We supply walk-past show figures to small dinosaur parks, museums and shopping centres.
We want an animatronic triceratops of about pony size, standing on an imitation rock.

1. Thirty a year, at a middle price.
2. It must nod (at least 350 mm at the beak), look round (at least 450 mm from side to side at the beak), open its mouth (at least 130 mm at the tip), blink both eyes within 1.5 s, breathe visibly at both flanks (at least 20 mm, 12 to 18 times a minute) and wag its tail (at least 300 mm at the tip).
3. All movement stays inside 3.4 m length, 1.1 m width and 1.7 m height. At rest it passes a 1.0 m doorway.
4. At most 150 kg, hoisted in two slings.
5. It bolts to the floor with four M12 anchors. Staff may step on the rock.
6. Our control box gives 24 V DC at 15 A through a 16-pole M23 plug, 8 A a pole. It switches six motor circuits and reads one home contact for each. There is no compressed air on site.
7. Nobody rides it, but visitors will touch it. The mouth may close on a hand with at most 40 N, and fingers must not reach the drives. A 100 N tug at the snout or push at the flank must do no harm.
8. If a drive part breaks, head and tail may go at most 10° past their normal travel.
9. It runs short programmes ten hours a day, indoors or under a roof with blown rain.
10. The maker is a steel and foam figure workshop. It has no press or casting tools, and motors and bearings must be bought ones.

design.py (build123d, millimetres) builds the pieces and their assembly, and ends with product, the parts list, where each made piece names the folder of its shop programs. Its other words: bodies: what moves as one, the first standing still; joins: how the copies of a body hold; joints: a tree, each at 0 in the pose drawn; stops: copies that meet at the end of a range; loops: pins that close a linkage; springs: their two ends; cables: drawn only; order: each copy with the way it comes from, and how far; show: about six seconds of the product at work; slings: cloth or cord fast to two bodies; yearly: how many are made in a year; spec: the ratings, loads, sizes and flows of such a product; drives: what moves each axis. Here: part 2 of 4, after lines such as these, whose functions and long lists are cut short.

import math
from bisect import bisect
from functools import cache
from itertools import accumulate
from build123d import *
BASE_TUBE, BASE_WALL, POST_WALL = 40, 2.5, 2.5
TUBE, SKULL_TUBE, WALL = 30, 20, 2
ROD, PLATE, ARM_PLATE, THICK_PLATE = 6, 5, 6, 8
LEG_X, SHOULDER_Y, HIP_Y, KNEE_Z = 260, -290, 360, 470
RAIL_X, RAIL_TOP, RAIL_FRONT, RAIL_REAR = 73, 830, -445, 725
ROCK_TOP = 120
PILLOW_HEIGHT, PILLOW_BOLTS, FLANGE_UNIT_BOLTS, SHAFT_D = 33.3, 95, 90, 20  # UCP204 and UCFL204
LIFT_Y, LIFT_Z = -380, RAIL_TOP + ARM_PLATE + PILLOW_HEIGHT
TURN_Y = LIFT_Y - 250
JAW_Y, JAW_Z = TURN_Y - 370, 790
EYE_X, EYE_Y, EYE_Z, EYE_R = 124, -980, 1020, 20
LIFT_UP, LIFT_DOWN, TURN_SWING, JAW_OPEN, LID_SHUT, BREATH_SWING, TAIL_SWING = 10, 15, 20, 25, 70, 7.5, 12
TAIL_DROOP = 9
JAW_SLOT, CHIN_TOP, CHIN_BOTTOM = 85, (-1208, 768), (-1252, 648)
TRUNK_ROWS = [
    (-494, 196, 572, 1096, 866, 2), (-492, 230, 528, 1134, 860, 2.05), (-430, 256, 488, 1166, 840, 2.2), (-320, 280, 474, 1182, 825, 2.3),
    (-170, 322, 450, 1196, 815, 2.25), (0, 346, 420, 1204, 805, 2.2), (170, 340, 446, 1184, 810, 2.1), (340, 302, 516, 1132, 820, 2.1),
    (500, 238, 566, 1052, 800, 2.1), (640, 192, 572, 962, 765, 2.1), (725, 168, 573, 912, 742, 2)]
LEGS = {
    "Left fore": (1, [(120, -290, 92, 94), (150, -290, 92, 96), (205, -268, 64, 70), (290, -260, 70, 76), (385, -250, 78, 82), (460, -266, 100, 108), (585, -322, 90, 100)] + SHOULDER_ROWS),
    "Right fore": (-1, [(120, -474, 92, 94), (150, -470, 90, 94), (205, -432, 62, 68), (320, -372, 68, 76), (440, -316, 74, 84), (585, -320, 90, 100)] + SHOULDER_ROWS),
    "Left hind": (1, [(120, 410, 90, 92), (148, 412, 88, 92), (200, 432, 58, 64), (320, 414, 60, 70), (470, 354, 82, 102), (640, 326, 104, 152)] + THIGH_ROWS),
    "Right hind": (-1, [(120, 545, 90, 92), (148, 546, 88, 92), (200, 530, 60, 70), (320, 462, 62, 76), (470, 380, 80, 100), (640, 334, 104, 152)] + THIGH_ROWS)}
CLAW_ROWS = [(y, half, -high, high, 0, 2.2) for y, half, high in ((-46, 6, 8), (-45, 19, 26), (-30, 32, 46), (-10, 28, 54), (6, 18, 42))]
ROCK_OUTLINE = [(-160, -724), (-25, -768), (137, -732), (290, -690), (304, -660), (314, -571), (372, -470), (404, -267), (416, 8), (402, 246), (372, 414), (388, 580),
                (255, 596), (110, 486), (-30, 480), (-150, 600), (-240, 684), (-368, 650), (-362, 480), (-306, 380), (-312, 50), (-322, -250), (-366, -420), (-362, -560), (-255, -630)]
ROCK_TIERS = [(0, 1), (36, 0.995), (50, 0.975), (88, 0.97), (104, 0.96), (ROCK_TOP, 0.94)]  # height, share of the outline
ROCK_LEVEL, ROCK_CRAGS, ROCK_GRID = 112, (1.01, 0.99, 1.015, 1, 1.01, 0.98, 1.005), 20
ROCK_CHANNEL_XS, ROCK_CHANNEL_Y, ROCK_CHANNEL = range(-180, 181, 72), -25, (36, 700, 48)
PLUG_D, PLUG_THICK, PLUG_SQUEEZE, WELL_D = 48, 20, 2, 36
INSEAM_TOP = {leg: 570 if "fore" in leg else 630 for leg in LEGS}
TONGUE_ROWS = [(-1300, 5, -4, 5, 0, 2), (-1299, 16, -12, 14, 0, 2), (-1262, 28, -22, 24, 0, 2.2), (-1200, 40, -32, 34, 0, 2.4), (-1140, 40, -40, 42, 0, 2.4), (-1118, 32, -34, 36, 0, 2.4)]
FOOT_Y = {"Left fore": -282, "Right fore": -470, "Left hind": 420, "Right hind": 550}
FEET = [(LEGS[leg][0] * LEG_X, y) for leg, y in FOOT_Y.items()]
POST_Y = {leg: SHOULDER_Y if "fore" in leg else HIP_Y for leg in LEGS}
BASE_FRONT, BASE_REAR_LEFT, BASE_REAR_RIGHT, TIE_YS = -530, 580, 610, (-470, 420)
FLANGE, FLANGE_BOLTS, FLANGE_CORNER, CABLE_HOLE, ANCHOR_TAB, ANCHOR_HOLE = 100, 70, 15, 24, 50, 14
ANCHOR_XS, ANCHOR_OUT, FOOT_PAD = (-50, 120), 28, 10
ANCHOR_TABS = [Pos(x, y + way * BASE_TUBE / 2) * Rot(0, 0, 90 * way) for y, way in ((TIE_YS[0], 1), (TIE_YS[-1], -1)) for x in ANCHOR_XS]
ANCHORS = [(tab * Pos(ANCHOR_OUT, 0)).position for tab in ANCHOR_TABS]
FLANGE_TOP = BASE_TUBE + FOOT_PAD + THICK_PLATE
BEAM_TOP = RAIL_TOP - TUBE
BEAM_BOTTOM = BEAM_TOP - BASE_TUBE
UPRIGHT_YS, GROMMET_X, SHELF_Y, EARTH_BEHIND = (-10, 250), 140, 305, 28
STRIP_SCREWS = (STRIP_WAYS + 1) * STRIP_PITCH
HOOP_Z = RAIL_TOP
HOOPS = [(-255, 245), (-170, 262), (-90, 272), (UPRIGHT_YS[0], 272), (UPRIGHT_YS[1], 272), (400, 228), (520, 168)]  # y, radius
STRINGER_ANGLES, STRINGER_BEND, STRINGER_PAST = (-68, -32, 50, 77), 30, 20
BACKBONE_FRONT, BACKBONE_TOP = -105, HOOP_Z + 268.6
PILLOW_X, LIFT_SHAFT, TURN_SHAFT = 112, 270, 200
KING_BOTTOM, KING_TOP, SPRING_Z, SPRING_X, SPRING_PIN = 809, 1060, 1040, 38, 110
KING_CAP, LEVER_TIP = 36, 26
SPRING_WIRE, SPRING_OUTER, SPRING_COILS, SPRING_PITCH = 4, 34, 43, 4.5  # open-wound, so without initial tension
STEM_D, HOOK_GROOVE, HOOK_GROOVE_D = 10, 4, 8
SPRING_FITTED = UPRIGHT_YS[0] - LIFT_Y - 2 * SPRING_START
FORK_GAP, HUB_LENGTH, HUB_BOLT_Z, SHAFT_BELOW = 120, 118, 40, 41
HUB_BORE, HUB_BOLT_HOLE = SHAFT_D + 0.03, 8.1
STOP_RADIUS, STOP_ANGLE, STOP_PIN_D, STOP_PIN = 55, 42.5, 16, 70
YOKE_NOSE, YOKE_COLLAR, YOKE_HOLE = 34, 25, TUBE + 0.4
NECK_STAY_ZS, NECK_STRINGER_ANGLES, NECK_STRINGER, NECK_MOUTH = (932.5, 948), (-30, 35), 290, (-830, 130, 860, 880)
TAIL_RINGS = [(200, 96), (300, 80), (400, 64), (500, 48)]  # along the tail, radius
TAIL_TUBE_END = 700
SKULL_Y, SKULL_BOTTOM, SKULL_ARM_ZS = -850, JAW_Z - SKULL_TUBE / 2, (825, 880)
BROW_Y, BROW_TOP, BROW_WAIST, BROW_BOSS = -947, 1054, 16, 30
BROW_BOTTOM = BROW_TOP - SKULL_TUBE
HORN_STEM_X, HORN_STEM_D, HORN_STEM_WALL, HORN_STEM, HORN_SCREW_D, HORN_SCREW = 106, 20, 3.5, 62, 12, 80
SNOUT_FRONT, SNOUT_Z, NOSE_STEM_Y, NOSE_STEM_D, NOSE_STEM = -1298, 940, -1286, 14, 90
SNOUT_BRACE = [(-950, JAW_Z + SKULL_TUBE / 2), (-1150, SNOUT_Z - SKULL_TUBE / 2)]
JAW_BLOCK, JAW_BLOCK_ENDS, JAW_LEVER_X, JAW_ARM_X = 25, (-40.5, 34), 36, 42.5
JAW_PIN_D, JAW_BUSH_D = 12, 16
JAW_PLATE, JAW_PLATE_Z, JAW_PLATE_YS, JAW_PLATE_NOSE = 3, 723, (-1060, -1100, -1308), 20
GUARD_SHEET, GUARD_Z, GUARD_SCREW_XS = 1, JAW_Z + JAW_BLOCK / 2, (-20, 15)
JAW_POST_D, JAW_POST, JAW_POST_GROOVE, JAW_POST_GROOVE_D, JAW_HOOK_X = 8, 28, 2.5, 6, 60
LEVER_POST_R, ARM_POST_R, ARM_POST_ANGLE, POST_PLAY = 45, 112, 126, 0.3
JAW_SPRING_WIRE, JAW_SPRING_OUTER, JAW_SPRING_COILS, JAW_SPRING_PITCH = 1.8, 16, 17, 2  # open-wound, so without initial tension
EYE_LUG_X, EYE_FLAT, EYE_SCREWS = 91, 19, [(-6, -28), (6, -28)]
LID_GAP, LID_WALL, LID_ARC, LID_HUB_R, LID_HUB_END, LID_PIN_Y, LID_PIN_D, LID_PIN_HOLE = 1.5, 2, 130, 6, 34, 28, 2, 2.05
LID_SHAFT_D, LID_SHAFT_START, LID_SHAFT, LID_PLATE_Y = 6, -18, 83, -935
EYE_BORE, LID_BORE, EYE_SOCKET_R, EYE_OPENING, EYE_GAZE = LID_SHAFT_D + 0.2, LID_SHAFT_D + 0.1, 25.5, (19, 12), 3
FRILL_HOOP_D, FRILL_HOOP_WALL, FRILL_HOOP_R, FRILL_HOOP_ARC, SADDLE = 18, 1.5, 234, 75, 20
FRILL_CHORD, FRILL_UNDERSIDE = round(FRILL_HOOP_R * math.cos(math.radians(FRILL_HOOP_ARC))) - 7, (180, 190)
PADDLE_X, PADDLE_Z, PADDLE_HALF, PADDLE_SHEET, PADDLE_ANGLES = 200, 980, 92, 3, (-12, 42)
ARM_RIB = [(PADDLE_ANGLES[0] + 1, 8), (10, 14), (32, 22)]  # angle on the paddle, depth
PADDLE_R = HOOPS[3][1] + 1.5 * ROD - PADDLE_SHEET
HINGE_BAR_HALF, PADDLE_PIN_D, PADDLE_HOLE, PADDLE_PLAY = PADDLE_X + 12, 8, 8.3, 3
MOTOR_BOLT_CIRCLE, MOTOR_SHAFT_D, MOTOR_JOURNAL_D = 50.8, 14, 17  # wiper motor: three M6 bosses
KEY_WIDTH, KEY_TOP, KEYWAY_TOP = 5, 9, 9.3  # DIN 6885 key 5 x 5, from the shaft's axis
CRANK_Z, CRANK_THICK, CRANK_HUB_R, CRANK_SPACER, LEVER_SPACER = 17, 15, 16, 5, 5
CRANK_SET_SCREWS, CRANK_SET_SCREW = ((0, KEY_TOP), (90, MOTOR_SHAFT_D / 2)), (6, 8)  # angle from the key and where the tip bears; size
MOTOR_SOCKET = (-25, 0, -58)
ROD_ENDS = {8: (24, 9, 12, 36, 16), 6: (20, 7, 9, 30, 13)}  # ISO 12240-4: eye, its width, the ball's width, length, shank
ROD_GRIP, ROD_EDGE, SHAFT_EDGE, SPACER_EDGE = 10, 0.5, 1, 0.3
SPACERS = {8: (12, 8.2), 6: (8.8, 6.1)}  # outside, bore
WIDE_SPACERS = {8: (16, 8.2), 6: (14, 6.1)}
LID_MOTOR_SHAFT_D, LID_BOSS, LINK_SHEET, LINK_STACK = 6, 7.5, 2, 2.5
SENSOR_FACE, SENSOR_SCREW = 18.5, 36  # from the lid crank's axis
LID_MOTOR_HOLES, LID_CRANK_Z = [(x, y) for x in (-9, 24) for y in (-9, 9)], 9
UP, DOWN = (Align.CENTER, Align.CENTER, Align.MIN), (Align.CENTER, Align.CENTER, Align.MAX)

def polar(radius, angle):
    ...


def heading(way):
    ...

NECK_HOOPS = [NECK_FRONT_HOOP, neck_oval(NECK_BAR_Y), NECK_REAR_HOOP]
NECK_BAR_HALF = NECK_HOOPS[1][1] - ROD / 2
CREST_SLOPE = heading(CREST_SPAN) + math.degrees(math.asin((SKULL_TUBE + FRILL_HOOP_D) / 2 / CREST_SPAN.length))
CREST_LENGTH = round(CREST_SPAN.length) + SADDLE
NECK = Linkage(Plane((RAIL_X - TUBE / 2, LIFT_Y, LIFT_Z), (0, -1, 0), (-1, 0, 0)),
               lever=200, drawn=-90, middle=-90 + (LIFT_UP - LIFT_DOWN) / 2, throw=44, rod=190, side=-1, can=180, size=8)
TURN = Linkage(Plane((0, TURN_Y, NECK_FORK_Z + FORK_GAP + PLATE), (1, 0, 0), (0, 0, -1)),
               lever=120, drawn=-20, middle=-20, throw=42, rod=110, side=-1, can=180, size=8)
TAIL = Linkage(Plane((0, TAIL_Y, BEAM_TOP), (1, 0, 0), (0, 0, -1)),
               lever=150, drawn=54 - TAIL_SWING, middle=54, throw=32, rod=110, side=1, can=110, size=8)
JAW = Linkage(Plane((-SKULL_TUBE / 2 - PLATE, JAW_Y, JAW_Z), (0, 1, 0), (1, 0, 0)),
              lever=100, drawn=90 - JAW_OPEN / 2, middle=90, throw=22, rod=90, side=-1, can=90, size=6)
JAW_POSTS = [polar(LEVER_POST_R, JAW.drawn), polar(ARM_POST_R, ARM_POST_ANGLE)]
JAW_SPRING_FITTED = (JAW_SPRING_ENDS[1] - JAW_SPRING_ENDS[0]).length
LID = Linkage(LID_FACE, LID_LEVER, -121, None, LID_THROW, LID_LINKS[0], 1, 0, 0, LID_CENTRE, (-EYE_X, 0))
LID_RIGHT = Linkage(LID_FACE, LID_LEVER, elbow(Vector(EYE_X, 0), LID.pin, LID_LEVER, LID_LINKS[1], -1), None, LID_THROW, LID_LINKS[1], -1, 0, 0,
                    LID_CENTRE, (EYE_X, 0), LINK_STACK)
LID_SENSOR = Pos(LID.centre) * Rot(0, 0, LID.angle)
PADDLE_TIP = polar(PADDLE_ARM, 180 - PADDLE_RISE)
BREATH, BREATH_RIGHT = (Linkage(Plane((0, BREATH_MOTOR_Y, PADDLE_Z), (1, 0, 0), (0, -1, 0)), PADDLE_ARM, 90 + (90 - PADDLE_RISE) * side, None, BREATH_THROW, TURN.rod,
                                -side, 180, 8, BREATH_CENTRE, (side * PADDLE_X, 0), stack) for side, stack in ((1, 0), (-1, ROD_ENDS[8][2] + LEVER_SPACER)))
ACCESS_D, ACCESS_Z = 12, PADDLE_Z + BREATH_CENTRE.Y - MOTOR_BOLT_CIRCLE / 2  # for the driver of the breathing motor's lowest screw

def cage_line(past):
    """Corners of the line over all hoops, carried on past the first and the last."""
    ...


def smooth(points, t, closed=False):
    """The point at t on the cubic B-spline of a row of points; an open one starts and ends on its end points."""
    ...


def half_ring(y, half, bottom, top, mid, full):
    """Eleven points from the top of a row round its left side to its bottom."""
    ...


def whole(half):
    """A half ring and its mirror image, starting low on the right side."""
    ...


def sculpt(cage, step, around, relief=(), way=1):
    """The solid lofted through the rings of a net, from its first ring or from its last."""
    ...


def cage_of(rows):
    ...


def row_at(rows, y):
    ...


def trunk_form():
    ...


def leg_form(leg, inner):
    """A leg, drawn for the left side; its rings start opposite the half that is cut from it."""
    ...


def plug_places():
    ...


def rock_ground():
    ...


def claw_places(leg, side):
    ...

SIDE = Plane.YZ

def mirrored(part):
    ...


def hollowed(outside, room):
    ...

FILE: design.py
def make_tongue():
    with BuildPart() as tongue:
        add(sculpt(cage_of(TONGUE_ROWS), 25, 20))
        split(bisect_by=Plane.XY)
    return tongue.part


def post_room(leg):
    """The post inside a leg, drawn for the left side."""
    foot, knee, half = FOOT_Y[leg], POST_Y[leg], BASE_TUBE / 2
    slant = half / math.cos(math.radians(shank_lean(leg)))
    with BuildPart() as room:
        with BuildSketch(SIDE.offset(LEG_X)):
            Polygon((foot - slant, FLANGE_TOP), (foot + slant, FLANGE_TOP), (knee + slant, KNEE_Z), (knee + half, KNEE_Z + 30), (knee + half, BEAM_TOP),
                    (knee - half, BEAM_TOP), (knee - half, KNEE_Z + 30), (knee - slant, KNEE_Z), align=None)
        extrude(amount=half, both=True)
        with Locations((LEG_X, knee, INSEAM_TOP[leg])):
            Box(LEG_X, BASE_TUBE, BEAM_TOP - INSEAM_TOP[leg], align=(Align.MAX, Align.CENTER, Align.MIN))
    return room.part


@cache
def leg_outside(leg, inner):
    """Half a leg, drawn for the left side, with the seats of its claws."""
    with BuildPart() as foam:
        add(leg_form(leg, inner))
        split(bisect_by=Plane.XY.offset(ROCK_TOP))
        with Locations((LEG_X, 0, 0)):
            Box(LEG_X, 2000, INSEAM_TOP[leg], align=(Align.MAX, Align.CENTER, Align.MIN), mode=Mode.INTERSECT if inner else Mode.SUBTRACT)
        add([place * sculpt(cage_of(CLAW_ROWS), 16, 20) for place in claw_places(leg, 1)], mode=Mode.SUBTRACT)
    return foam.solids().sort_by(SortBy.VOLUME)[-1]


def leg_half(leg, inner):
    with BuildPart() as half:
        add(leg_outside(leg, inner))
        add(trunk_form(), mode=Mode.SUBTRACT)
        add(post_room(leg), mode=Mode.SUBTRACT)
    return half.part if LEGS[leg][0] > 0 else mirrored(half.part)


def make_left_fore_outer_foam():
    return leg_half("Left fore", inner=False)


def make_left_fore_inner_foam():
    return leg_half("Left fore", inner=True)


def make_right_fore_outer_foam():
    return leg_half("Right fore", inner=False)


def make_right_fore_inner_foam():
    return leg_half("Right fore", inner=True)


def make_left_hind_outer_foam():
    return leg_half("Left hind", inner=False)


def make_left_hind_inner_foam():
    return leg_half("Left hind", inner=True)


def make_right_hind_outer_foam():
    return leg_half("Right hind", inner=False)


def make_right_hind_inner_foam():
    return leg_half("Right hind", inner=True)


def belly_strip(y):
    """Closes the slit between two legs."""
    ring = half_ring(*row_at(TRUNK_ROWS, y))
    (x, _, z), low = smooth(ring, 7.9), smooth(whole(ring), 19, True)[2]
    with BuildPart() as strip:
        with BuildSketch():
            with BuildLine():
                ThreePointArc((-x, z), (0, low), (x, z))
                ThreePointArc((-x, z + 42), (0, low + 42), (x, z + 42))
                for end in (-x, x):
                    Line((end, z), (end, z + 42))
            make_face()
        extrude(amount=BASE_TUBE / 2)
    return strip.part


def make_chest_strip():
    return belly_strip(SHOULDER_Y)


def make_groin_strip():
    return belly_strip(HIP_Y)


def make_frill_strip():
    """Closes the slit under the frill's hoop."""
    half, high = FRILL_UNDERSIDE
    radius = FRILL_HOOP_R - FRILL_HOOP_D / 2
    with BuildPart() as strip:
        with BuildSketch():
            with BuildLine():
                end = math.sqrt(radius ** 2 - FRILL_CHORD ** 2)
                ThreePointArc((-end, FRILL_CHORD), (0, radius), (end, FRILL_CHORD))
                ThreePointArc((-half, FRILL_CHORD), (0, high), (half, FRILL_CHORD))
                for side in (1, -1):
                    Line((side * half, FRILL_CHORD), (side * end, FRILL_CHORD))
            make_face()
            with Locations((0, radius)):
                Rectangle(SKULL_TUBE + 2 * PLATE + 2, 28, mode=Mode.SUBTRACT)
        extrude(amount=PLUG_THICK)
    return strip.part


@cache
def rock_outside():
    corners = [Vector(smooth(ROCK_OUTLINE, k / 2, True)) * ROCK_CRAGS[k % len(ROCK_CRAGS)] for k in range(2 * len(ROCK_OUTLINE))]
    with BuildPart() as rock:
        for z, share in ROCK_TIERS:
            with BuildSketch(Plane.XY.offset(z)):
                Polygon(*[corner * share for corner in corners], align=None)
        loft(ruled=True)
        add(rock_ground(), mode=Mode.INTERSECT)
        with Locations(*plug_places()):  # seats of the plugs over the floor anchors
            Cylinder(PLUG_D / 2, 2 * PLUG_THICK, align=UP, mode=Mode.SUBTRACT)
    return rock.part


@cache
def rock_room():
    with BuildPart() as room:
        with BuildSketch():
            for x, rear in ((LEG_X, BASE_REAR_LEFT + 60), (-LEG_X, BASE_REAR_RIGHT - 10)):
                with Locations((x, BASE_FRONT - 3)):
                    Rectangle(BASE_TUBE + 4, rear - BASE_FRONT, align=(Align.CENTER, Align.MIN))
            with Locations(*[(0, y) for y in TIE_YS]):
                Rectangle(2 * LEG_X, BASE_TUBE + 4)
        extrude(amount=BASE_TUBE)
        with Locations(*ANCHORS):  # for a 19 mm socket
            Cylinder(WELL_D / 2, ROCK_TOP, align=UP)
        with BuildSketch():
            with Locations(*FEET):
                RectangleRounded(FLANGE + 3, FLANGE + 3, FLANGE_CORNER)
        extrude(amount=ROCK_TOP + 10)
        with Locations(*ANCHOR_TABS):
            Box(ANCHOR_TAB + 4, ANCHOR_TAB + 8, 2 * PLATE, align=(Align.MIN, Align.CENTER, Align.MIN))
        with BuildSketch():  # the ribs between these channels stand on the floor and carry whoever steps on the rock
            with Locations(*[(x, ROCK_CHANNEL_Y) for x in ROCK_CHANNEL_XS]):
                RectangleRounded(*ROCK_CHANNEL[:2], 12)
        extrude(amount=ROCK_CHANNEL[2])
    return room.part


def make_rock():
    return hollowed(rock_outside(), rock_room())


def make_rock_plug():
    with BuildPart() as plug:
        Cylinder((PLUG_D + PLUG_SQUEEZE) / 2, PLUG_THICK, align=UP)
    return plug.part


# ================================================================ Steel frame

def tube(size, wall, length, start=0, end=0, holes=()):
    """Square tube along z. start and end lean its cuts toward y; holes are (z, side) in a wall that faces y."""
    with BuildPart() as piece:
        with BuildSketch(Plane.XY.offset(-size)):
            RectangleRounded(size, size, 1.5 * wall)
            RectangleRounded(size - 2 * wall, size - 2 * wall, 0.5 * wall, mode=Mode.SUBTRACT)
        extrude(amount=length + 2 * size)
        split(bisect_by=Plane(Rot(start, 0, 0)))
        split(bisect_by=Plane(Pos(0, 0, length) * Rot(end, 0, 0)), keep=Keep.BOTTOM)
        for z, side in holes:
            with Locations(Pos(0, 0, z) * Rot(-90 * side, 0, 0)):
                Cylinder(CABLE_HOLE / 2, size, align=UP, mode=Mode.SUBTRACT)
    return piece.part


def bar(d, length, bore=0, edge=0, start=0):
    """Round bar or tube along z; start leans its first cut toward y."""
    with BuildPart() as piece:
        with BuildSketch(Plane.XY.offset(-d)):
            Circle(d / 2)
            if bore:
                Circle(bore / 2, mode=Mode.SUBTRACT)
        extrude(amount=length + d)
        split(bisect_by=Plane(Rot(start, 0, 0)))
        if edge:
            chamfer(piece.edges().filter_by(GeomType.CIRCLE).group_by(SortBy.RADIUS)[-1], edge)
    return piece.part


def hoop(radius, arc=360, d=ROD, wall=0):
    with BuildPart() as ring:
        with BuildSketch(Plane.XZ):
            with Locations((radius, 0)):
                Circle(d / 2)
                if wall:
                    Circle(d / 2 - wall, mode=Mode.SUBTRACT)
        revolve(axis=Axis.Z, revolution_arc=arc)
    return ring.part


def plate(outline, thickness, holes=(), corner=0):
    """A flat piece from the corners of its outline, with holes (x, y, d)."""
    with BuildPart() as piece:
        with BuildSketch() as sketch:
            Polygon(*outline, align=None)
            if corner:
                fillet(sketch.vertices(), corner)
            for x, y, d in holes:
                with Locations((x, y)):
                    Circle(d / 2, mode=Mode.SUBTRACT)
        extrude(amount=thickness, dir=(0, 0, 1))
    return piece.part


def oblong(x0, y0, x1, y1):
    return [(x0, y0), (x1, y0), (x1, y1), (x0, y1)]


def arm_outline(root, tip, length):
    """Two round ends and their tangents, along x."""
    angle = math.degrees(math.acos((root - tip) / length))
    a, b = polar(root, angle), polar(tip, angle) + (length, 0)
    with BuildSketch(mode=Mode.PRIVATE) as outline:
        with BuildLine():
            ThreePointArc(a, (-root, 0), (a.X, -a.Y))
            Line((a.X, -a.Y), (b.X, -b.Y))
            ThreePointArc((b.X, -b.Y), (length + tip, 0), b)
            Line(b, a)
        make_face()
    return outline.sketch


MOTOR_BOSSES = [polar(MOTOR_BOLT_CIRCLE / 2, angle) for angle in (90, 210, 330)]
FLANGE_UNIT_HOLES = [(0, 0, SHAFT_D + 6), (FLANGE_UNIT_BOLTS / 2, 0, 11), (-FLANGE_UNIT_BOLTS / 2, 0, 11)]
FOOT_BOLTS = [(a * FLANGE_BOLTS / 2, b * FLANGE_BOLTS / 2) for a in (1, -1) for b in (1, -1)]
STOP_PINS = [polar(STOP_RADIUS, -90 + side * STOP_ANGLE) for side in (1, -1)]


def motor_holes(link):
    bolts = [(link.on_plate * Pos(boss)).position for boss in MOTOR_BOSSES]
    return [(link.centre.X, link.centre.Y, 24), *((p.X, p.Y, 6.6) for p in bolts)]


def shank_lean(leg):
    return math.degrees(math.atan2(POST_Y[leg] - FOOT_Y[leg], KNEE_Z - FLANGE_TOP))


def shank(leg):
    return tube(BASE_TUBE, POST_WALL, math.hypot(POST_Y[leg] - FOOT_Y[leg], KNEE_Z - FLANGE_TOP), shank_lean(leg), shank_lean(leg))


def make_base_rail_left():
    return tube(BASE_TUBE, BASE_WALL, BASE_REAR_LEFT - BASE_FRONT, holes=[(FOOT_Y["Left hind"] - BASE_FRONT, -1)])


def make_base_rail_right():
    return tube(BASE_TUBE, BASE_WALL, BASE_REAR_RIGHT - BASE_FRONT)


def make_base_tie():
    return tube(BASE_TUBE, BASE_WALL, 2 * LEG_X - BASE_TUBE)


def make_anchor_tab():  # for an M12 floor anchor
    return plate(oblong(0, -ANCHOR_TAB / 2, ANCHOR_TAB, ANCHOR_TAB / 2), PLATE, [(ANCHOR_OUT, 0, ANCHOR_HOLE)], 2)


def foot_plate(thickness, bolt_hole):
    holes = [(0, 0, CABLE_HOLE + 6), *((x, y, bolt_hole) for x, y in FOOT_BOLTS)]
    return plate(oblong(-FLANGE / 2, -FLANGE / 2, FLANGE / 2, FLANGE / 2), thickness, holes, FLANGE_CORNER)


def make_foot_pad():
    return foot_plate(FOOT_PAD, 10)


def make_foot_flange():
    return foot_plate(THICK_PLATE, 11)


def make_connector_plate():  # M20 x 1.5
    return plate(oblong(-BASE_TUBE / 2, -BASE_TUBE / 2, BASE_TUBE / 2, BASE_TUBE / 2), PLATE, [(0, 0, 20)], 1.5 * BASE_WALL)


def make_left_fore_shank():
    return shank("Left fore")


def make_right_fore_shank():
    return shank("Right fore")


def make_left_hind_shank():
    return shank("Left hind")


def make_right_hind_shank():
    return shank("Right hind")


def make_leg_post():
    return tube(BASE_TUBE, POST_WALL, BEAM_BOTTOM - KNEE_Z)


def make_shoulder_beam():
    return tube(BASE_TUBE, POST_WALL, 2 * LEG_X + BASE_TUBE)


def make_hip_beam():
    half = LEG_X + BASE_TUBE / 2
    return tube(BASE_TUBE, POST_WALL, 2 * half, holes=[(half + LEG_X, -1), (half + GROMMET_X, 1)])


def make_trunk_rail():
    return tube(TUBE, WALL, RAIL_REAR - RAIL_FRONT)


def make_trunk_tie():
    return tube(TUBE, WALL, 2 * RAIL_X - TUBE)


def make_upright():
    with BuildPart() as upright:
        add(tube(TUBE, WALL, BACKBONE_TOP - TUBE - RAIL_TOP))
        with Locations((0, 0, SPRING_Z - RAIL_TOP)):
            Cylinder(STEM_D / 2 + 0.1, TUBE, rotation=(0, 90, 0), mode=Mode.SUBTRACT)
        with Locations((0, 0, ACCESS_Z - RAIL_TOP)):
            Cylinder(ACCESS_D / 2, TUBE, rotation=(90, 0, 0), mode=Mode.SUBTRACT)
    return upright.part


def make_backbone():
    return tube(TUBE, WALL, UPRIGHT_YS[1] + TUBE / 2 - BACKBONE_FRONT)


def make_chest_hoop():
    return hoop(HOOPS[0][1])


def make_rib_hoop():
    return hoop(HOOPS[1][1])


def make_belly_hoop():
    return hoop(HOOPS[2][1])


def make_hip_hoop():
    return hoop(HOOPS[5][1])


def make_rump_hoop():
    return hoop(HOOPS[6][1])


def make_chest_stay():
    return bar(ROD, 2 * HOOPS[0][1])


def make_belly_stay():
    return bar(ROD, 2 * HOOPS[3][1])


def make_rump_stay():
    return bar(ROD, 2 * HOOPS[6][1])


def stringer_corners():
    """Each bend of a stringer lies on a hoop."""
    line = [Vector(r, y) for y, r in cage_line(STRINGER_PAST)]
    ways = [heading(b - a) for a, b in zip(line, line[1:])]
    return [p + polar(ROD + STRINGER_BEND * (1 / math.cos(math.radians(b - a) / 2) - 1), (a + b) / 2 - 90)
            for p, a, b in zip(line, ways[:1] + ways, ways + ways[-1:])]


@cache
def make_stringer():
    with BuildPart() as stringer:
        with BuildLine() as path:
            FilletPolyline(*stringer_corners(), radius=STRINGER_BEND)
        first, second = stringer_corners()[:2]
        with BuildSketch(Plane(first, z_dir=second - first)):
            Circle(ROD / 2)
        sweep(path=path.wire())
    return stringer.part


def make_terminal_shelf():
    half, holes = RAIL_X + TUBE / 2, [(0, EARTH_BEHIND, 4), *((side * STRIP_SCREWS / 2, 0, 4) for side in (1, -1))]
    return plate(oblong(-half, -14, half, EARTH_BEHIND + 8), PLATE, holes, 3)


# ---- Neck

def make_bearing_pad():
    holes = [(0, side * PILLOW_BOLTS / 2, 11) for side in (1, -1)]
    return plate(oblong(RAIL_X - 10 - PILLOW_X, RAIL_FRONT - LIFT_Y, 22, LIFT_Y - RAIL_FRONT), ARM_PLATE, holes, 4)


def make_neck_motor_plate():
    c = NECK.centre
    return plate(oblong(c.X - 50, c.Y - 42, c.X + 50, RAIL_TOP - 5 - LIFT_Z), PLATE, motor_holes(NECK), 8)


def make_lift_stop():
    """The ends of its slot catch the lever about 3 degrees past its travel."""
    drop = LIFT_Z - BEAM_BOTTOM + PLATE
    back, front = (round(drop * math.tan(a) + (KING_CAP + LEVER_TIP) / 4 / math.cos(a) + 1) for a in (math.radians(LIFT_DOWN + 3), math.radians(LIFT_UP + 3)))
    with BuildPart() as stop:
        add(plate(oblong(-25, -front - 12, 25, SHOULDER_Y + 15 - LIFT_Y), PLATE, corner=6))
        with BuildSketch():
            with Locations((0, (back - front) / 2)):
                RectangleRounded(THICK_PLATE + 8, back + front, 3)
        extrude(amount=PLATE, mode=Mode.SUBTRACT)
    return stop.part


def make_king_post():
    with BuildPart() as post:
        add(tube(TUBE, WALL, KING_TOP - KING_BOTTOM))
        for z, d in ((LIFT_Z, SHAFT_D), (SPRING_Z, STEM_D + 0.2)):
            with Locations((0, 0, z - KING_BOTTOM)):
                Cylinder(d / 2, TUBE, rotation=(0, 90, 0), mode=Mode.SUBTRACT)
    return post.part


def make_lift_shaft():  # bright bar, h9
    return bar(SHAFT_D, LIFT_SHAFT, edge=SHAFT_EDGE)


def make_king_post_cap():
    return plate(oblong(-KING_CAP / 2, -KING_CAP / 2, KING_CAP / 2, KING_CAP / 2), THICK_PLATE, corner=4)


def make_neck_lever():
    root = LIFT_Z - KING_BOTTOM + THICK_PLATE
    with BuildPart() as lever:
        with BuildSketch():
            Polygon((root, -KING_CAP / 2), (NECK.lever, -LEVER_TIP / 2), (NECK.lever, LEVER_TIP / 2), (root, KING_CAP / 2), align=None)
            with Locations((NECK.lever, 0)):
                Circle(LEVER_TIP / 2)
                Circle(NECK.size / 2, mode=Mode.SUBTRACT)
        extrude(amount=THICK_PLATE)
    return lever.part


def make_anchor_bar():
    with BuildPart() as anchor:
        add(bar(STEM_D, SPRING_PIN, edge=SHAFT_EDGE))
        for side in (1, -1):  # grooves for the springs' hooks
            with BuildSketch(Plane.XY.offset(SPRING_PIN / 2 + side * SPRING_X - HOOK_GROOVE / 2)):
                Circle(STEM_D)
                Circle(HOOK_GROOVE_D / 2, mode=Mode.SUBTRACT)
            extrude(amount=HOOK_GROOVE, mode=Mode.SUBTRACT)
    return anchor.part


def make_balance_spring():  # coils and hooks drawn as a tube that ends short of the bars
    return bar(SPRING_OUTER, SPRING_FITTED, SPRING_OUTER - 2 * SPRING_WIRE)


def make_yoke_arm():
    return tube(TUBE, WALL, LIFT_Y - TUBE / 2 - TURN_Y - 40)


def make_neck_bar():
    return tube(SKULL_TUBE, WALL, 2 * NECK_BAR_HALF)


def oval_hoop(y, radius, low, high):
    with BuildPart() as ring:
        with BuildSketch(mode=Mode.PRIVATE) as oval:
            SlotCenterToCenter(high - low, 2 * radius, rotation=90)
        with BuildSketch(Plane.XZ):
            with Locations((radius, 0)):
                Circle(ROD / 2)
        sweep(path=oval.wire())
    return ring.part


def make_neck_front_hoop():
    return oval_hoop(*NECK_HOOPS[0])


def make_neck_middle_hoop():
    return oval_hoop(*NECK_HOOPS[1])


def make_neck_rear_hoop():
    return oval_hoop(*NECK_HOOPS[2])


NECK_STAY_HALVES = [round(math.sqrt(radius ** 2 - (z - high) ** 2)) + 2 for (_, radius, _, high), z in zip(NECK_HOOPS[::2], NECK_STAY_ZS)]


def make_neck_front_stay():
    return bar(ROD, 2 * NECK_STAY_HALVES[0])


def make_neck_rear_stay():
    return bar(ROD, 2 * NECK_STAY_HALVES[1])


def make_neck_stringer():
    return bar(ROD, NECK_STRINGER)


def make_yoke_top_plate():
    """Its rear end is a collar on the king post, welded all round."""
    post, c = TURN_Y - LIFT_Y, TURN.centre
    collar = [(x, post - YOKE_COLLAR) for x in (-YOKE_COLLAR, YOKE_COLLAR)]
    outline = [(60, YOKE_NOSE), (-60, YOKE_NOSE), (-60, -34), (-YOKE_COLLAR, -110), *collar, (c.X + 42, c.Y - 30), (c.X + 42, c.Y + 30), (60, -34)]
    with BuildPart() as top:
        add(plate(outline, PLATE, FLANGE_UNIT_HOLES + motor_holes(TURN), 6))
        with BuildSketch():
            with Locations((0, post)):
                RectangleRounded(YOKE_HOLE, YOKE_HOLE, PLATE / 2)
        extrude(amount=PLATE, mode=Mode.SUBTRACT)
    return top.part


def make_pivot_plate():
    outline = [(-60, -62), (60, -62), (60, 15), (40, 88), (-40, 88), (-60, 15)]
    return plate(outline, PLATE, FLANGE_UNIT_HOLES + [(p.X, p.Y, STOP_PIN_D + 0.3) for p in STOP_PINS], 6)


def make_stop_pin():
    return bar(STOP_PIN_D, STOP_PIN)


def make_pivot_shaft():  # bright bar, h9
    with BuildPart() as shaft:
        add(bar(SHAFT_D, TURN_SHAFT, edge=SHAFT_EDGE))
        with Locations((0, 0, SHAFT_BELOW + HUB_BOLT_Z)):
            Cylinder(HUB_BOLT_HOLE / 2, SHAFT_D + 2, rotation=(0, 90, 0), mode=Mode.SUBTRACT)
    return shaft.part


def square_hub(size, length, bore):
    with BuildPart() as hub:
        Box(size, size, length, align=UP)
        Cylinder(bore / 2, length, align=UP, mode=Mode.SUBTRACT)
        chamfer(hub.edges().filter_by(GeomType.CIRCLE).sort_by(Axis.Z)[0], 0.5)
    return hub.part


def make_pivot_hub():
    with BuildPart() as hub:
        add(square_hub(TUBE, HUB_LENGTH, HUB_BORE))
        with Locations((0, 0, HUB_BOLT_Z)):
            Cylinder(HUB_BOLT_HOLE / 2, TUBE, rotation=(0, 90, 0), mode=Mode.SUBTRACT)
    return hub.part


def hub_lever(link, angle):
    with BuildPart() as lever:
        with BuildSketch():
            add(arm_outline(27, 12, link.lever))
            Rectangle(TUBE + 0.2, TUBE + 0.2, rotation=-angle, mode=Mode.SUBTRACT)
            with Locations((link.lever, 0)):
                Circle(link.size / 2, mode=Mode.SUBTRACT)
        extrude(amount=THICK_PLATE)
    return lever.part


def make_turn_lever():
    return hub_lever(TURN, TURN.drawn)


# ---- Skull

def make_skull_arm():
    return tube(SKULL_TUBE, WALL, TURN_Y - TUBE / 2 - SKULL_Y - SKULL_TUBE / 2)


def make_skull_post():
    return tube(SKULL_TUBE, WALL, BROW_TOP - SKULL_BOTTOM)


def make_snout_tube():
    return tube(SKULL_TUBE, WALL, SKULL_Y - SKULL_TUBE / 2 - SNOUT_FRONT)


def make_forehead_tube():
    return tube(SKULL_TUBE, WALL, SKULL_Y - SKULL_TUBE / 2 - BROW_Y - BROW_WAIST / 2)


def make_throat_tube():
    return tube(SKULL_TUBE, WALL, SKULL_Y - SKULL_TUBE / 2 - JAW_Y - JAW_BLOCK / 2)


def make_brow_bar():
    with BuildPart() as brow:
        with BuildSketch():
            Rectangle(2 * HORN_STEM_X, BROW_WAIST)
            with GridLocations(2 * HORN_STEM_X, 1, 2, 1):
                Circle(BROW_BOSS / 2)
                Circle(HORN_SCREW_D / 2, mode=Mode.SUBTRACT)
        extrude(amount=SKULL_TUBE)
        fillet(brow.edges().filter_by(Axis.Z).filter_by(lambda edge: abs(abs(edge.center().Y) - BROW_WAIST / 2) < 0.01), 10)
    return brow.part


def make_horn_stem():
    return bar(HORN_STEM_D, HORN_STEM, HORN_STEM_D - 2 * HORN_STEM_WALL)


def make_snout_brace():
    (y0, z0), (y1, z1) = SNOUT_BRACE
    return plate([(0, 0), (y1 - y0, z1 - z0), (y1 - y0 - 20, z1 - z0), (y1 - y0 - 20, z1 - z0 - 3), (-10, 0)], PLATE)


def make_nose_stem():
    return bar(NOSE_STEM_D, NOSE_STEM)


def make_frill_spine():
    return tube(SKULL_TUBE, WALL, CREST_LENGTH, start=-CREST_SLOPE)


def make_frill_hoop():
    return hoop(FRILL_HOOP_R, 2 * FRILL_HOOP_ARC, FRILL_HOOP_D, FRILL_HOOP_WALL)


def make_frill_saddle():
    """Lies against the side of the frill's spine and forks over the hoop."""
    with BuildPart() as saddle:
        with BuildSketch():
            with Locations((0, -6)):
                RectangleRounded(2 * SADDLE, FRILL_HOOP_D / 2 + SKULL_TUBE, 3, align=(Align.CENTER, Align.MIN))
            with Locations((0, -10)):
                SlotCenterToCenter(20, FRILL_HOOP_D + 1, rotation=90, mode=Mode.SUBTRACT)
        extrude(amount=PLATE)
    return saddle.part


def make_skull_guard():
    with BuildPart() as guard:
        with BuildSketch():
            RectangleRounded(104, 76, 8)
            with Locations((-30, 0), (30, 0)):
                with GridLocations(18, 17, 2, 4):
                    RectangleRounded(14, 13, 2, mode=Mode.SUBTRACT)
        extrude(amount=GUARD_SHEET)
    return guard.part


def make_palate_guard():
    """Backs the palate under the jaw's linkage; the jaw's arms pass through its two notches."""
    half = JAW_SLOT + 3
    with BuildPart() as guard:
        add(plate([(-30, -112), (30, -112), (half, -45), (half, 26), (-half, 26), (-half, -45)], GUARD_SHEET, [(x, 0, 4.5) for x in GUARD_SCREW_XS], 6))
        with BuildSketch():
            for inner, outer in ((JAW_LEVER_X, JAW_ARM_X + ARM_PLATE), (-JAW_ARM_X - ARM_PLATE, -JAW_ARM_X)):
                with Locations(((inner + outer) / 2, 10)):
                    RectangleRounded(outer - inner + 3, 64, 2)
        extrude(amount=GUARD_SHEET, mode=Mode.SUBTRACT)
    return guard.part


def make_jaw_motor_plate():
    return plate(oblong(JAW.centre.X - 40, -6, JAW.centre.X + 40, SNOUT_Z + 6 - JAW_Z), PLATE, motor_holes(JAW), 6)


def make_jaw_block():
    with BuildPart() as block:
        add(square_hub(JAW_BLOCK, JAW_BLOCK_ENDS[1] - JAW_BLOCK_ENDS[0], JAW_BUSH_D))
        with Locations(*[Pos(0, 0, x - JAW_BLOCK_ENDS[0]) * Rot(-90, 0, 0) for x in GUARD_SCREW_XS]):
            Cylinder(2, JAW_BLOCK, align=UP, mode=Mode.SUBTRACT)
    return block.part


def make_jaw_lever():
    """Pushes the jaw open with its post, but shuts it only through the jaw spring."""
    with BuildPart() as lever:
        with BuildSketch():
            add(arm_outline(16, 10, JAW.lever))
            for x, d in ((0, JAW_PIN_D), (LEVER_POST_R, JAW_POST_D + 0.1), (JAW.lever, JAW.size)):
                with Locations((x, 0)):
                    Circle(d / 2, mode=Mode.SUBTRACT)
        extrude(amount=ARM_PLATE)
    return lever.part


def jaw_arm(with_spring):
    low, (rear, front, _) = JAW_PLATE_Z - JAW_Z, (y - JAW_Y for y in JAW_PLATE_YS)
    short = math.degrees(POST_PLAY / LEVER_POST_R)
    with BuildPart() as arm:
        with BuildSketch():
            Polygon((-10, 8), (front, low + 8), (front, low), (rear, low), (10, -8), align=None)
            Circle(16)
            if with_spring:  # the lever's post runs in the slot while something holds the jaw open
                with BuildLine(mode=Mode.PRIVATE):
                    run = CenterArc((0, 0), LEVER_POST_R, JAW.drawn - short, 2 * short - JAW_OPEN)
                add(arm_outline(14, 12, LEVER_POST_R), rotation=JAW.drawn)
                SlotArc(run, 28)
                with Locations(JAW_POSTS[0]):
                    add(arm_outline(11, 10, (JAW_POSTS[1] - JAW_POSTS[0]).length), rotation=heading(JAW_POSTS[1] - JAW_POSTS[0]))
                SlotArc(run, JAW_POST_D + 2 * POST_PLAY, mode=Mode.SUBTRACT)
                with Locations(JAW_POSTS[1]):
                    Circle(JAW_POST_D / 2 + 0.05, mode=Mode.SUBTRACT)
            Circle(JAW_PIN_D / 2, mode=Mode.SUBTRACT)
        extrude(amount=ARM_PLATE)
    return arm.part


def make_jaw_spring_arm():
    return jaw_arm(True)


def make_jaw_arm():
    return jaw_arm(False)


def make_jaw_post():
    with BuildPart() as post:
        add(bar(JAW_POST_D, JAW_POST, edge=ROD_EDGE))
        with BuildSketch(Plane.XY.offset(JAW_HOOK_X - JAW_LEVER_X - JAW_POST_GROOVE / 2)):  # for the spring's hook
            Circle(JAW_POST_D)
            Circle(JAW_POST_GROOVE_D / 2, mode=Mode.SUBTRACT)
        extrude(amount=JAW_POST_GROOVE, mode=Mode.SUBTRACT)
    return post.part


def make_jaw_spring():  # coils and hooks drawn as a tube that ends short of the posts
    return bar(JAW_SPRING_OUTER, JAW_SPRING_FITTED, JAW_SPRING_OUTER - 2 * JAW_SPRING_WIRE)

def make_jaw_plate():
    rear, front, nose = JAW_PLATE_YS
    side = [(JAW_PLATE_NOSE, nose), (JAW_ARM_X, front), (JAW_ARM_X, rear)]
    with BuildPart() as piece:
        with BuildSketch():
            with BuildLine():
                Polyline(*side, *[(-x, y) for x, y in side[::-1]])
                CenterArc((0, nose), JAW_PLATE_NOSE, 180, 180)
            make_face()
        extrude(amount=JAW_PLATE)
    return piece.part


EYE_LUG = [(-13, -35), (13, -35), (BROW_Y + 8 - EYE_Y, BROW_BOTTOM - EYE_Z), (BROW_Y - 12 - EYE_Y, BROW_BOTTOM - EYE_Z), (-13, 2)]


def make_eye_bracket():
    return plate(EYE_LUG, PLATE, [(y, z, 3) for y, z in EYE_SCREWS], 2)


def make_eye():
    """Looks toward +x. The lid's shaft runs in its bore, which keeps the lid centred on the ball."""
    foot = SIDE.offset(EYE_LUG_X + PLATE - EYE_X)
    with BuildPart() as eye:
        Sphere(EYE_R, rotation=(90, 0, 0))
        Box(3 * EYE_R, 2 * EYE_FLAT, 3 * EYE_R, mode=Mode.INTERSECT)
        with BuildSketch(foot):  # stalk and foot
            with Locations((0, -4)):
                Rectangle(18, 11)
        extrude(amount=EYE_R)
        with BuildSketch(foot):
            with Locations((0, -16)):
                RectangleRounded(23, 36, 2)
            with Locations(*EYE_SCREWS):
                Circle(1.7, mode=Mode.SUBTRACT)
        extrude(amount=PLATE)
        Cylinder(EYE_BORE / 2, 2 * EYE_R, rotation=(90, 0, 0), mode=Mode.SUBTRACT)
    return eye.part


def make_eyelid_left():
    """A visor hinged along y, across the line of sight: its edge goes from above the eye's opening to below it."""
    inner, outer, hub = EYE_R + LID_GAP, EYE_R + LID_GAP + LID_WALL, EYE_FLAT + 0.3
    with BuildPart() as lid:
        with BuildSketch(Plane(Rot(0, -LID_SHUT / 2, 0))):
            Circle(outer)
            Circle(inner, mode=Mode.SUBTRACT)
            with Locations((1, 0)):
                Rectangle(outer, 3 * outer, align=(Align.MIN, Align.CENTER), mode=Mode.INTERSECT)
        revolve(axis=Axis((0, 0, 0), (0, -1, 0)), revolution_arc=LID_ARC)
        with BuildSketch(Plane.XZ.offset(hub)):  # thrust pad and hub
            Circle(LID_HUB_R)
        extrude(amount=outer + 0.2 - hub)
        with BuildSketch(Plane.XZ.offset(-LID_HUB_END)):
            Circle(LID_HUB_R)
        extrude(amount=LID_HUB_END - hub)
        with BuildSketch(Plane.XZ):
            Circle(LID_BORE / 2)
        extrude(amount=-LID_HUB_END, mode=Mode.SUBTRACT)
        with Locations((0, LID_PIN_Y, 0)):
            Cylinder(LID_PIN_HOLE / 2, 3 * LID_HUB_R, mode=Mode.SUBTRACT)
    return lid.part


def make_eyelid_right():
    return mirrored(make_eyelid_left())


def make_lid_shaft():
    with BuildPart() as shaft:
        add(bar(LID_SHAFT_D, LID_SHAFT, edge=ROD_EDGE))
        with Locations((0, 0, LID_PIN_Y - LID_SHAFT_START)):
            Cylinder(LID_PIN_HOLE / 2, 2 * LID_SHAFT_D, rotation=(90, 0, 0), mode=Mode.SUBTRACT)
    return shaft.part


def make_lid_motor_plate():
    """Also props the forehead tube on the snout tube."""
    c, screws = LID.centre, [(LID.on_plate * Pos(x, y)).position for x, y in LID_MOTOR_HOLES]
    half, foot, top, sensor = SKULL_TUBE / 2, SNOUT_Z + SKULL_TUBE / 2 - EYE_Z, BROW_BOTTOM - EYE_Z, (LID_SENSOR * Pos(SENSOR_SCREW, 0)).position
    outline = [(half, foot), (half, top), (c.X - 18, top), (c.X - 44, c.Y - 2), (c.X - 44, c.Y - 22), (-half - 12, c.Y - 26), (-half, foot)]
    return plate(outline, PLATE, [(c.X, c.Y, 9), (sensor.X, sensor.Y, 3), *((p.X, p.Y, 3.4) for p in screws)], 2)


def set_screw_arm(bore, length):
    with BuildPart() as arm:
        with BuildSketch():
            add(arm_outline(LID_BOSS, 4.5, length))
            Circle(bore / 2 + 0.015, mode=Mode.SUBTRACT)
            with Locations((length, 0)):
                Circle(1.5, mode=Mode.SUBTRACT)
        extrude(amount=THICK_PLATE)
        with Locations(Pos(0, 0, THICK_PLATE / 2) * Rot(0, -90, 0)):
            Cylinder(1.5, 8, align=UP, mode=Mode.SUBTRACT)
    return arm.part


def make_lid_crank():
    return set_screw_arm(6, LID.throw)


def make_lid_lever():
    return set_screw_arm(LID_SHAFT_D, LID.lever)


def lid_link(length):
    with BuildPart() as link:
        with BuildSketch():
            add(arm_outline(4.5, 4.5, length))
            with Locations((0, 0), (length, 0)):
                Circle(2.1, mode=Mode.SUBTRACT)
        extrude(amount=LINK_SHEET)
    return link.part


def make_lid_link():
    return lid_link(LID.rod)


def make_long_lid_link():
    return lid_link(LID_RIGHT.rod)


# ---- Breathing

def make_hinge_bar():
    half = HINGE_BAR_HALF
    with BuildPart() as piece:
        add(tube(SKULL_TUBE, WALL, 2 * half))
        with Locations((0, 0, half - PADDLE_X), (0, 0, half + PADDLE_X)):
            Cylinder(PADDLE_HOLE / 2, SKULL_TUBE, rotation=(90, 0, 0), mode=Mode.SUBTRACT)
    return piece.part


def make_breathing_motor_plate():
    half, foot, top = RAIL_X + TUBE / 2, RAIL_TOP - PADDLE_Z, BREATH.centre.Y + 38
    return plate([(-half, foot), (half, foot), (half, foot + 15), (36, top), (-36, top), (-half, foot + 15)], PLATE, motor_holes(BREATH), 3)


PADDLE_WINDOWS = [(y, PADDLE_ANGLES[0] + 2 + 8 * k) for y in (-66, -22, 22, 66) for k in range(5)]
PADDLE_WINDOW = (36, 6)  # long, degrees


@cache
def make_paddle():
    """Rolled about z, from its lower edge at x = PADDLE_R."""
    low, high = PADDLE_ANGLES
    with BuildPart() as paddle:
        with BuildSketch(Plane.XZ):
            with Locations((PADDLE_R + PADDLE_SHEET / 2, 0)):
                Rectangle(PADDLE_SHEET, 2 * PADDLE_HALF)
        revolve(axis=Axis.Z, revolution_arc=high - low)
        for y, angle in PADDLE_WINDOWS:
            with BuildSketch(Plane.XZ.rotated((0, 0, angle - low))):
                with Locations((PADDLE_R, y)):
                    Rectangle(10, PADDLE_WINDOW[0])
            revolve(axis=Axis.Z, revolution_arc=PADDLE_WINDOW[1], mode=Mode.SUBTRACT)
    return paddle.part


# The centre of the paddle's curve, and where a rib lies against its inside, about the hinge.
PADDLE_CENTRE = Vector(-PADDLE_X, HOOP_Z - PADDLE_Z)
RIB_EDGE = [PADDLE_CENTRE + polar(PADDLE_R, PADDLE_ANGLES[1] - back) for back in (13, 8, 3)]


def make_paddle_lug():
    with BuildPart() as lug:
        with BuildSketch():
            with BuildLine():
                ThreePointArc(*RIB_EDGE)
                Line(RIB_EDGE[2], (-6, 11))
                ThreePointArc((-6, 11), (-12, 0), (0, -12))
                Line((0, -12), RIB_EDGE[0])
            make_face()
            Circle(PADDLE_HOLE / 2, mode=Mode.SUBTRACT)
        extrude(amount=ARM_PLATE)
    return lug.part


def make_paddle_arm():
    """Runs down the paddle's inside as its rib. Its end turns up, so that a driver passes over the other arm and the hinge bars."""
    end = [PADDLE_TIP + polar(12, angle) for angle in (45, 135, 225)]
    toe, inside = PADDLE_CENTRE + polar(PADDLE_R, ARM_RIB[0][0]), [PADDLE_CENTRE + polar(PADDLE_R - depth, angle) for angle, depth in ARM_RIB]
    with BuildPart() as arm:
        with BuildSketch() as outline:
            with BuildLine():
                ThreePointArc(toe, *RIB_EDGE[::2])
                FilletPolyline(RIB_EDGE[2], (PADDLE_TIP.X + 32, 8), end[0], radius=15)
                ThreePointArc(*end)
                FilletPolyline(end[2], (PADDLE_TIP.X + 20, -13), inside[2], radius=15)
                ThreePointArc(*inside[::-1])
                Line(inside[0], toe)
            make_face()
            fillet(outline.vertices().sort_by_distance(inside[2])[0], 15)
            with Locations(PADDLE_TIP):
                Circle(BREATH.size / 2, mode=Mode.SUBTRACT)
        extrude(amount=ARM_PLATE)
    return arm.part


# ---- Tail

def make_tail_motor_plate():
    half, front = RAIL_X + 10, TAIL.centre.Y + 45
    outline = [(-60, -34), (60, -34), (half, 45), (half, front), (-half, front), (-half, 45)]
    return plate(outline, PLATE, FLANGE_UNIT_HOLES + motor_holes(TAIL), 6)


def make_drop_tube():
    return tube(TUBE, WALL, FORK_GAP)


def make_tail_lever():
    return hub_lever(TAIL, TAIL.drawn + TAIL_SWING)


TAIL_TUBE_START = TUBE / 2 / math.cos(math.radians(TAIL_DROOP))


def make_tail_tube():
    return bar(TUBE, TAIL_TUBE_END - TAIL_TUBE_START, TUBE - 2 * WALL, start=TAIL_DROOP)


def tail_strap(k):
    radius = TAIL_RINGS[k][1]
    with BuildPart() as strap:
        with BuildSketch():
            Circle(radius - ROD / 2)
            Rectangle(16, 2 * radius, mode=Mode.INTERSECT)
            Circle(22)
            Circle(TUBE / 2 + 0.2, mode=Mode.SUBTRACT)
        extrude(amount=PLATE)
    return strap.part


def make_tail_ring_a():
    return hoop(TAIL_RINGS[0][1])


def make_tail_strap_a():
    return tail_strap(0)


def make_tail_ring_b():
    return hoop(TAIL_RINGS[1][1])


def make_tail_strap_b():
    return tail_strap(1)


def make_tail_ring_c():
    return hoop(TAIL_RINGS[2][1])


def make_tail_strap_c():
    return tail_strap(2)


def make_tail_ring_d():
    return hoop(TAIL_RINGS[3][1])


def make_tail_strap_d():
    return tail_strap(3)


# ---- Cranks and rods

def crank(link):
    """Its keyway lies toward +x and its pin toward -x. One set screw bears on the key, and one on the shaft."""
    with BuildPart() as piece:
        with BuildSketch():
            add(arm_outline(CRANK_HUB_R, 1.5 * link.size, link.throw), rotation=180)
            with Locations((-link.throw, 0)):
                Circle(link.size / 2, mode=Mode.SUBTRACT)
            Circle(MOTOR_SHAFT_D / 2, mode=Mode.SUBTRACT)
            Rectangle(KEYWAY_TOP, KEY_WIDTH, align=(Align.MIN, Align.CENTER), mode=Mode.SUBTRACT)
        extrude(amount=CRANK_THICK)
        with Locations(*[Pos(0, 0, CRANK_THICK / 2) * Rot(0, 0, angle) * Rot(0, 90, 0) for angle, _ in CRANK_SET_SCREWS]):
            Cylinder(CRANK_SET_SCREW[0] / 2, CRANK_HUB_R + 1, align=UP, mode=Mode.SUBTRACT)
    return piece.part


def make_neck_crank():
    return crank(NECK)


def make_turn_crank():
    return crank(TURN)


def make_tail_crank():
    return crank(TAIL)


def make_jaw_crank():
    return crank(JAW)


def make_breathing_crank():
    return crank(BREATH)


def rod_length(link):
    return link.rod - 2 * (ROD_ENDS[link.size][3] - ROD_GRIP)


def push_rod(link):
    return bar(link.size, rod_length(link), edge=ROD_EDGE)


def make_neck_push_rod():
    return push_rod(NECK)


def make_large_push_rod():
    return push_rod(TURN)


def make_small_push_rod():
    return push_rod(JAW)


def spacer(d, bore, length):
    return bar(d, length, bore, SPACER_EDGE)


def make_large_crank_spacer():
    return spacer(*WIDE_SPACERS[8], CRANK_SPACER)


def make_large_lever_spacer():
    return spacer(*SPACERS[8], LEVER_SPACER)


def make_jaw_crank_spacer():
    return spacer(*WIDE_SPACERS[6], CRANK_SPACER)


def make_small_lever_spacer():
    return spacer(*SPACERS[6], LEVER_SPACER)


# ================================================================ Bought parts

FLATS = {6: 10, 8: 13, 10: 16}
SOCKET_HEADS = {3: (5.5, 2.5), 4: (7, 3), 6: (10, 5), 8: (13, 6), 12: (18, 10)}


@cache
def make_hex_bolt(d, length):
    with BuildPart() as bolt:
        with BuildSketch():
            RegularPolygon(FLATS[d] / 2, 6, major_radius=False)
        extrude(amount={6: 4, 8: 5.3, 10: 6.4}[d])
        Cylinder(d / 2, length, align=DOWN)
    return bolt.part


@cache
def make_cap_screw(d, length):
    head, key = SOCKET_HEADS[d]
    with BuildPart() as screw:
        Cylinder(head / 2, d, align=UP)
        Cylinder(d / 2, length, align=DOWN)
        with BuildSketch(Plane.XY.offset(d)):
            RegularPolygon(key / 2, 6, major_radius=False)
        extrude(amount=-0.55 * d, mode=Mode.SUBTRACT)
    return screw.part


@cache
def make_set_screw(d, length):
    with BuildPart() as screw:
        Cylinder(d / 2, length, align=DOWN)
        with BuildSketch():
            RegularPolygon(d / 4, 6, major_radius=False)
        extrude(amount=-0.39 * length, mode=Mode.SUBTRACT)
    return screw.part


@cache
def make_nut(d, high, collar=0):
    with BuildPart() as nut:
        with BuildSketch():
            RegularPolygon(FLATS[d] / 2, 6, major_radius=False)
        extrude(amount=high)
        if collar:
            with Locations((0, 0, high)):
                Cone(0.47 * FLATS[d], 0.4 * FLATS[d], collar, align=UP)
        Cylinder(d / 2, high + collar, align=UP, mode=Mode.SUBTRACT)
    return nut.part


def make_shoulder_screw(shoulder):
    with BuildPart() as screw:
        Cylinder(1.5, 6, align=DOWN)
        Cylinder(2, shoulder, align=UP)
        with Locations((0, 0, shoulder)):
            Cylinder(3.5, 3, align=UP)
        with BuildSketch(Plane.XY.offset(shoulder + 3)):
            RegularPolygon(1, 6, major_radius=False)
        extrude(amount=-2, mode=Mode.SUBTRACT)
    return screw.part


def make_clevis_pin(d, grip, groove, clip):
    with BuildPart() as pin:
        Cylinder(d / 2 + 3, 3, align=DOWN)
        Cylinder(d / 2 - 0.025, grip + 4.5, align=UP)
        chamfer(pin.edges().sort_by(Axis.Z)[-1], 0.8)
        with BuildSketch(Plane.XY.offset(grip)):
            Circle(d)
            Circle(groove / 2, mode=Mode.SUBTRACT)
        extrude(amount=clip + 0.05, mode=Mode.SUBTRACT)
    return pin.part


def make_e_clip(groove, outside, thickness):
    with BuildPart() as clip:
        with BuildSketch():
            Circle(outside / 2)
            Circle(groove / 2, mode=Mode.SUBTRACT)
            Rectangle(outside, 0.85 * groove, align=(Align.MIN, Align.CENTER), mode=Mode.SUBTRACT)
        extrude(amount=thickness)
    return clip.part


def make_jaw_bush():
    with BuildPart() as bush:
        Cylinder(JAW_BUSH_D / 2 + 0.02, 15, align=DOWN)
        chamfer(bush.edges().sort_by(Axis.Z)[0], 0.4)
        Cylinder(11, 1.5, align=UP)
        Cylinder(JAW_PIN_D / 2, 40, mode=Mode.SUBTRACT)
    return bush.part


INSERT_BACK, INSERT_FRONT, INSERT_SCREW_Z, FLANGE_UNIT_SEAT, FLANGE_UNIT_FOOT, PILLOW_FOOT = 12.7, 18.3, 13.8, 15, 11, 14


@cache
def make_bearing_insert():
    """Inner ring of a UC204, about its ball race."""
    with BuildPart() as ring:
        with Locations((0, 0, -INSERT_BACK)):
            Cylinder(14.5, INSERT_BACK + INSERT_FRONT, align=UP)
        Cylinder(18, 8)
        Cylinder(SHAFT_D / 2 + 0.01, 60, mode=Mode.SUBTRACT)
        for angle in (-60, 60):
            with Locations(Pos(0, 0, INSERT_SCREW_Z) * Rot(0, 0, angle) * Rot(-90, 0, 0)):
                Cylinder(3, 20, align=UP, mode=Mode.SUBTRACT)
    return ring.part


@cache
def make_pillow_block():
    """UCP204, about its ball race; the foot lies toward -y."""
    with BuildPart() as block:
        with BuildSketch():
            Circle(32)
            Polygon((-34, -PILLOW_HEIGHT), (34, -PILLOW_HEIGHT), (31, 0), (-31, 0), align=None)
        extrude(amount=10, both=True)
        with BuildSketch(Plane.XZ.offset(PILLOW_HEIGHT)):
            RectangleRounded(127, 38, 10)
            with GridLocations(PILLOW_BOLTS, 1, 2, 1):
                SlotOverall(16, 13, mode=Mode.SUBTRACT)
        extrude(amount=-PILLOW_FOOT)
        Cylinder(14.55, 30, mode=Mode.SUBTRACT)
        Cylinder(18.05, 8.1, mode=Mode.SUBTRACT)
    return block.part


@cache
def make_flange_unit():
    """UCFL204, on its mounting face."""
    with BuildPart() as unit:
        with BuildSketch():
            for angle in (0, 180):
                add(arm_outline(30, 11.5, FLANGE_UNIT_BOLTS / 2), rotation=angle)
            with GridLocations(FLANGE_UNIT_BOLTS, 1, 2, 1):
                Circle(6, mode=Mode.SUBTRACT)
        extrude(amount=FLANGE_UNIT_FOOT)
        Cylinder(29, 25, align=UP)
        Cylinder(14.55, 60, mode=Mode.SUBTRACT)
        with Locations((0, 0, FLANGE_UNIT_SEAT)):
            Cylinder(18.05, 8.1, mode=Mode.SUBTRACT)
    return unit.part


def make_wiper_motor(can_d, can_length):
    """Planetary output stage, worm stage and motor can, behind the mounting face."""
    with BuildPart() as motor:
        with Locations((0, 0, -28)):
            Cylinder(42, 22, align=DOWN)
        chamfer(motor.edges().filter_by(GeomType.CIRCLE), 3)
        with Locations((0, 0, -4)):
            Cylinder(34, 24, align=DOWN)
        with Locations(*MOTOR_BOSSES):
            Cylinder(7, 12, align=DOWN)
        with Locations((0, 0, -12)):
            Cylinder(11, 22, align=UP)
        with Locations(Pos(0, -32, -36) * Rot(0, 90, 0)):
            Cylinder(13, 84)
            with Locations((0, 0, 42)):
                Cylinder(can_d / 2, can_length, align=UP)
                Cylinder(9, can_length + 6, align=UP)
        with Locations(MOTOR_SOCKET):
            Box(14, 24, 9, align=UP)
        with Locations(*MOTOR_BOSSES):
            Cylinder(3, 14, align=DOWN, mode=Mode.SUBTRACT)
        with Locations((0, 0, -40)):
            Cylinder(MOTOR_JOURNAL_D / 2 + 0.03, 60, align=UP, mode=Mode.SUBTRACT)
            Cylinder(16.05, 10.1, mode=Mode.SUBTRACT)
    return motor.part


@cache
def make_wiper_output():
    with BuildPart() as shaft:
        with Locations((0, 0, -40)):
            Cylinder(16, 10)
            Cylinder(MOTOR_JOURNAL_D / 2, 40 + CRANK_Z, align=UP)
        with Locations((0, 0, CRANK_Z)):
            Cylinder(MOTOR_SHAFT_D / 2 - 0.005, CRANK_THICK - 0.5, align=UP)
            chamfer(shaft.edges().sort_by(Axis.Z)[-1], 0.5)
            Box(KEY_TOP, KEY_WIDTH - 0.02, CRANK_THICK - 1, align=(Align.MIN, Align.CENTER, Align.MIN))
    return shaft.part


def make_lid_motor():
    with BuildPart() as motor:
        with BuildSketch():
            with Locations((8, 0)):
                RectangleRounded(46, 32, 3)
        extrude(amount=-25)
        with Locations(Pos(31, 0, -13) * Rot(0, 90, 0)):
            Cylinder(12.2, 31, align=UP)
        with Locations(*LID_MOTOR_HOLES):
            Cylinder(1.5, 8, align=DOWN, mode=Mode.SUBTRACT)
        with Locations((0, 0, -18)):
            Cylinder(3.03, 20, align=UP, mode=Mode.SUBTRACT)
            Cylinder(7.05, 4.1, mode=Mode.SUBTRACT)
    return motor.part


def make_lid_motor_output():
    with BuildPart() as shaft:
        with Locations((0, 0, -18)):
            Cylinder(7, 4)
            Cylinder(3, 18 + LID_CRANK_Z + THICK_PLATE - 1, align=UP)
        with Locations((-3.5, 0, 4)):
            Box(2, 6, 20, align=UP, mode=Mode.SUBTRACT)
    return shaft.part


def make_lid_sensor():
    """About the crank's axis; its face looks at the crank's tip when the eyes are open."""
    with BuildPart() as sensor:
        with Locations((SENSOR_FACE, 0, 0)):
            Box(24, 8, PLATE, align=(Align.MIN, Align.CENTER, Align.MIN))
            Box(10, 8, 9, align=(Align.MIN, Align.CENTER, Align.MIN))
        with Locations((SENSOR_SCREW, 0, 0)):
            Cylinder(1.6, 20, mode=Mode.SUBTRACT)
    return sensor.part


@cache
def make_rod_end(size):
    eye, width, _, length, shank = ROD_ENDS[size]
    with BuildPart() as end:
        Cylinder(eye / 2, width)
        with BuildSketch():
            Polygon((eye / 2 - 2, 0), (length, 0), (length, shank / 2), (length - 5, shank / 2), (length - 6, shank / 2 - 1.5),
                    (eye / 2 + 3, shank / 2 - 1.5), (eye / 2 - 2, width / 2 - 0.5), align=None)
        revolve(axis=Axis.X)
        with Locations(Pos(length, 0, 0) * Rot(0, 90, 0)):
            Cylinder(size / 2, 2 * size, align=DOWN, mode=Mode.SUBTRACT)
        Cylinder(0.75 * size + 0.03, 20, mode=Mode.SUBTRACT)
        Cylinder(size + 0.03, width - 2.9, mode=Mode.SUBTRACT)
    return end.part


@cache
def make_rod_end_ball(size):  # drawn as a collared ring
    with BuildPart() as ball:
        Cylinder(0.75 * size, ROD_ENDS[size][2])
        Cylinder(size, ROD_ENDS[size][1] - 3)
        Cylinder(size / 2 + 0.02, 20, mode=Mode.SUBTRACT)
    return ball.part


def make_connector():  # M23 coupling, M20 x 1.5 in the panel
    with BuildPart() as socket:
        Cylinder(10, 14, align=DOWN)
        with BuildSketch():
            RegularPolygon(12.5, 6, major_radius=False)
        extrude(amount=4)
        Cylinder(11.5, 22, align=UP)
        with BuildSketch(Plane.XY.offset(22)):
            Circle(9.5)
            with Locations((0, 9)):
                Rectangle(2.5, 3, mode=Mode.SUBTRACT)
        extrude(amount=-10, mode=Mode.SUBTRACT)
    return socket.part
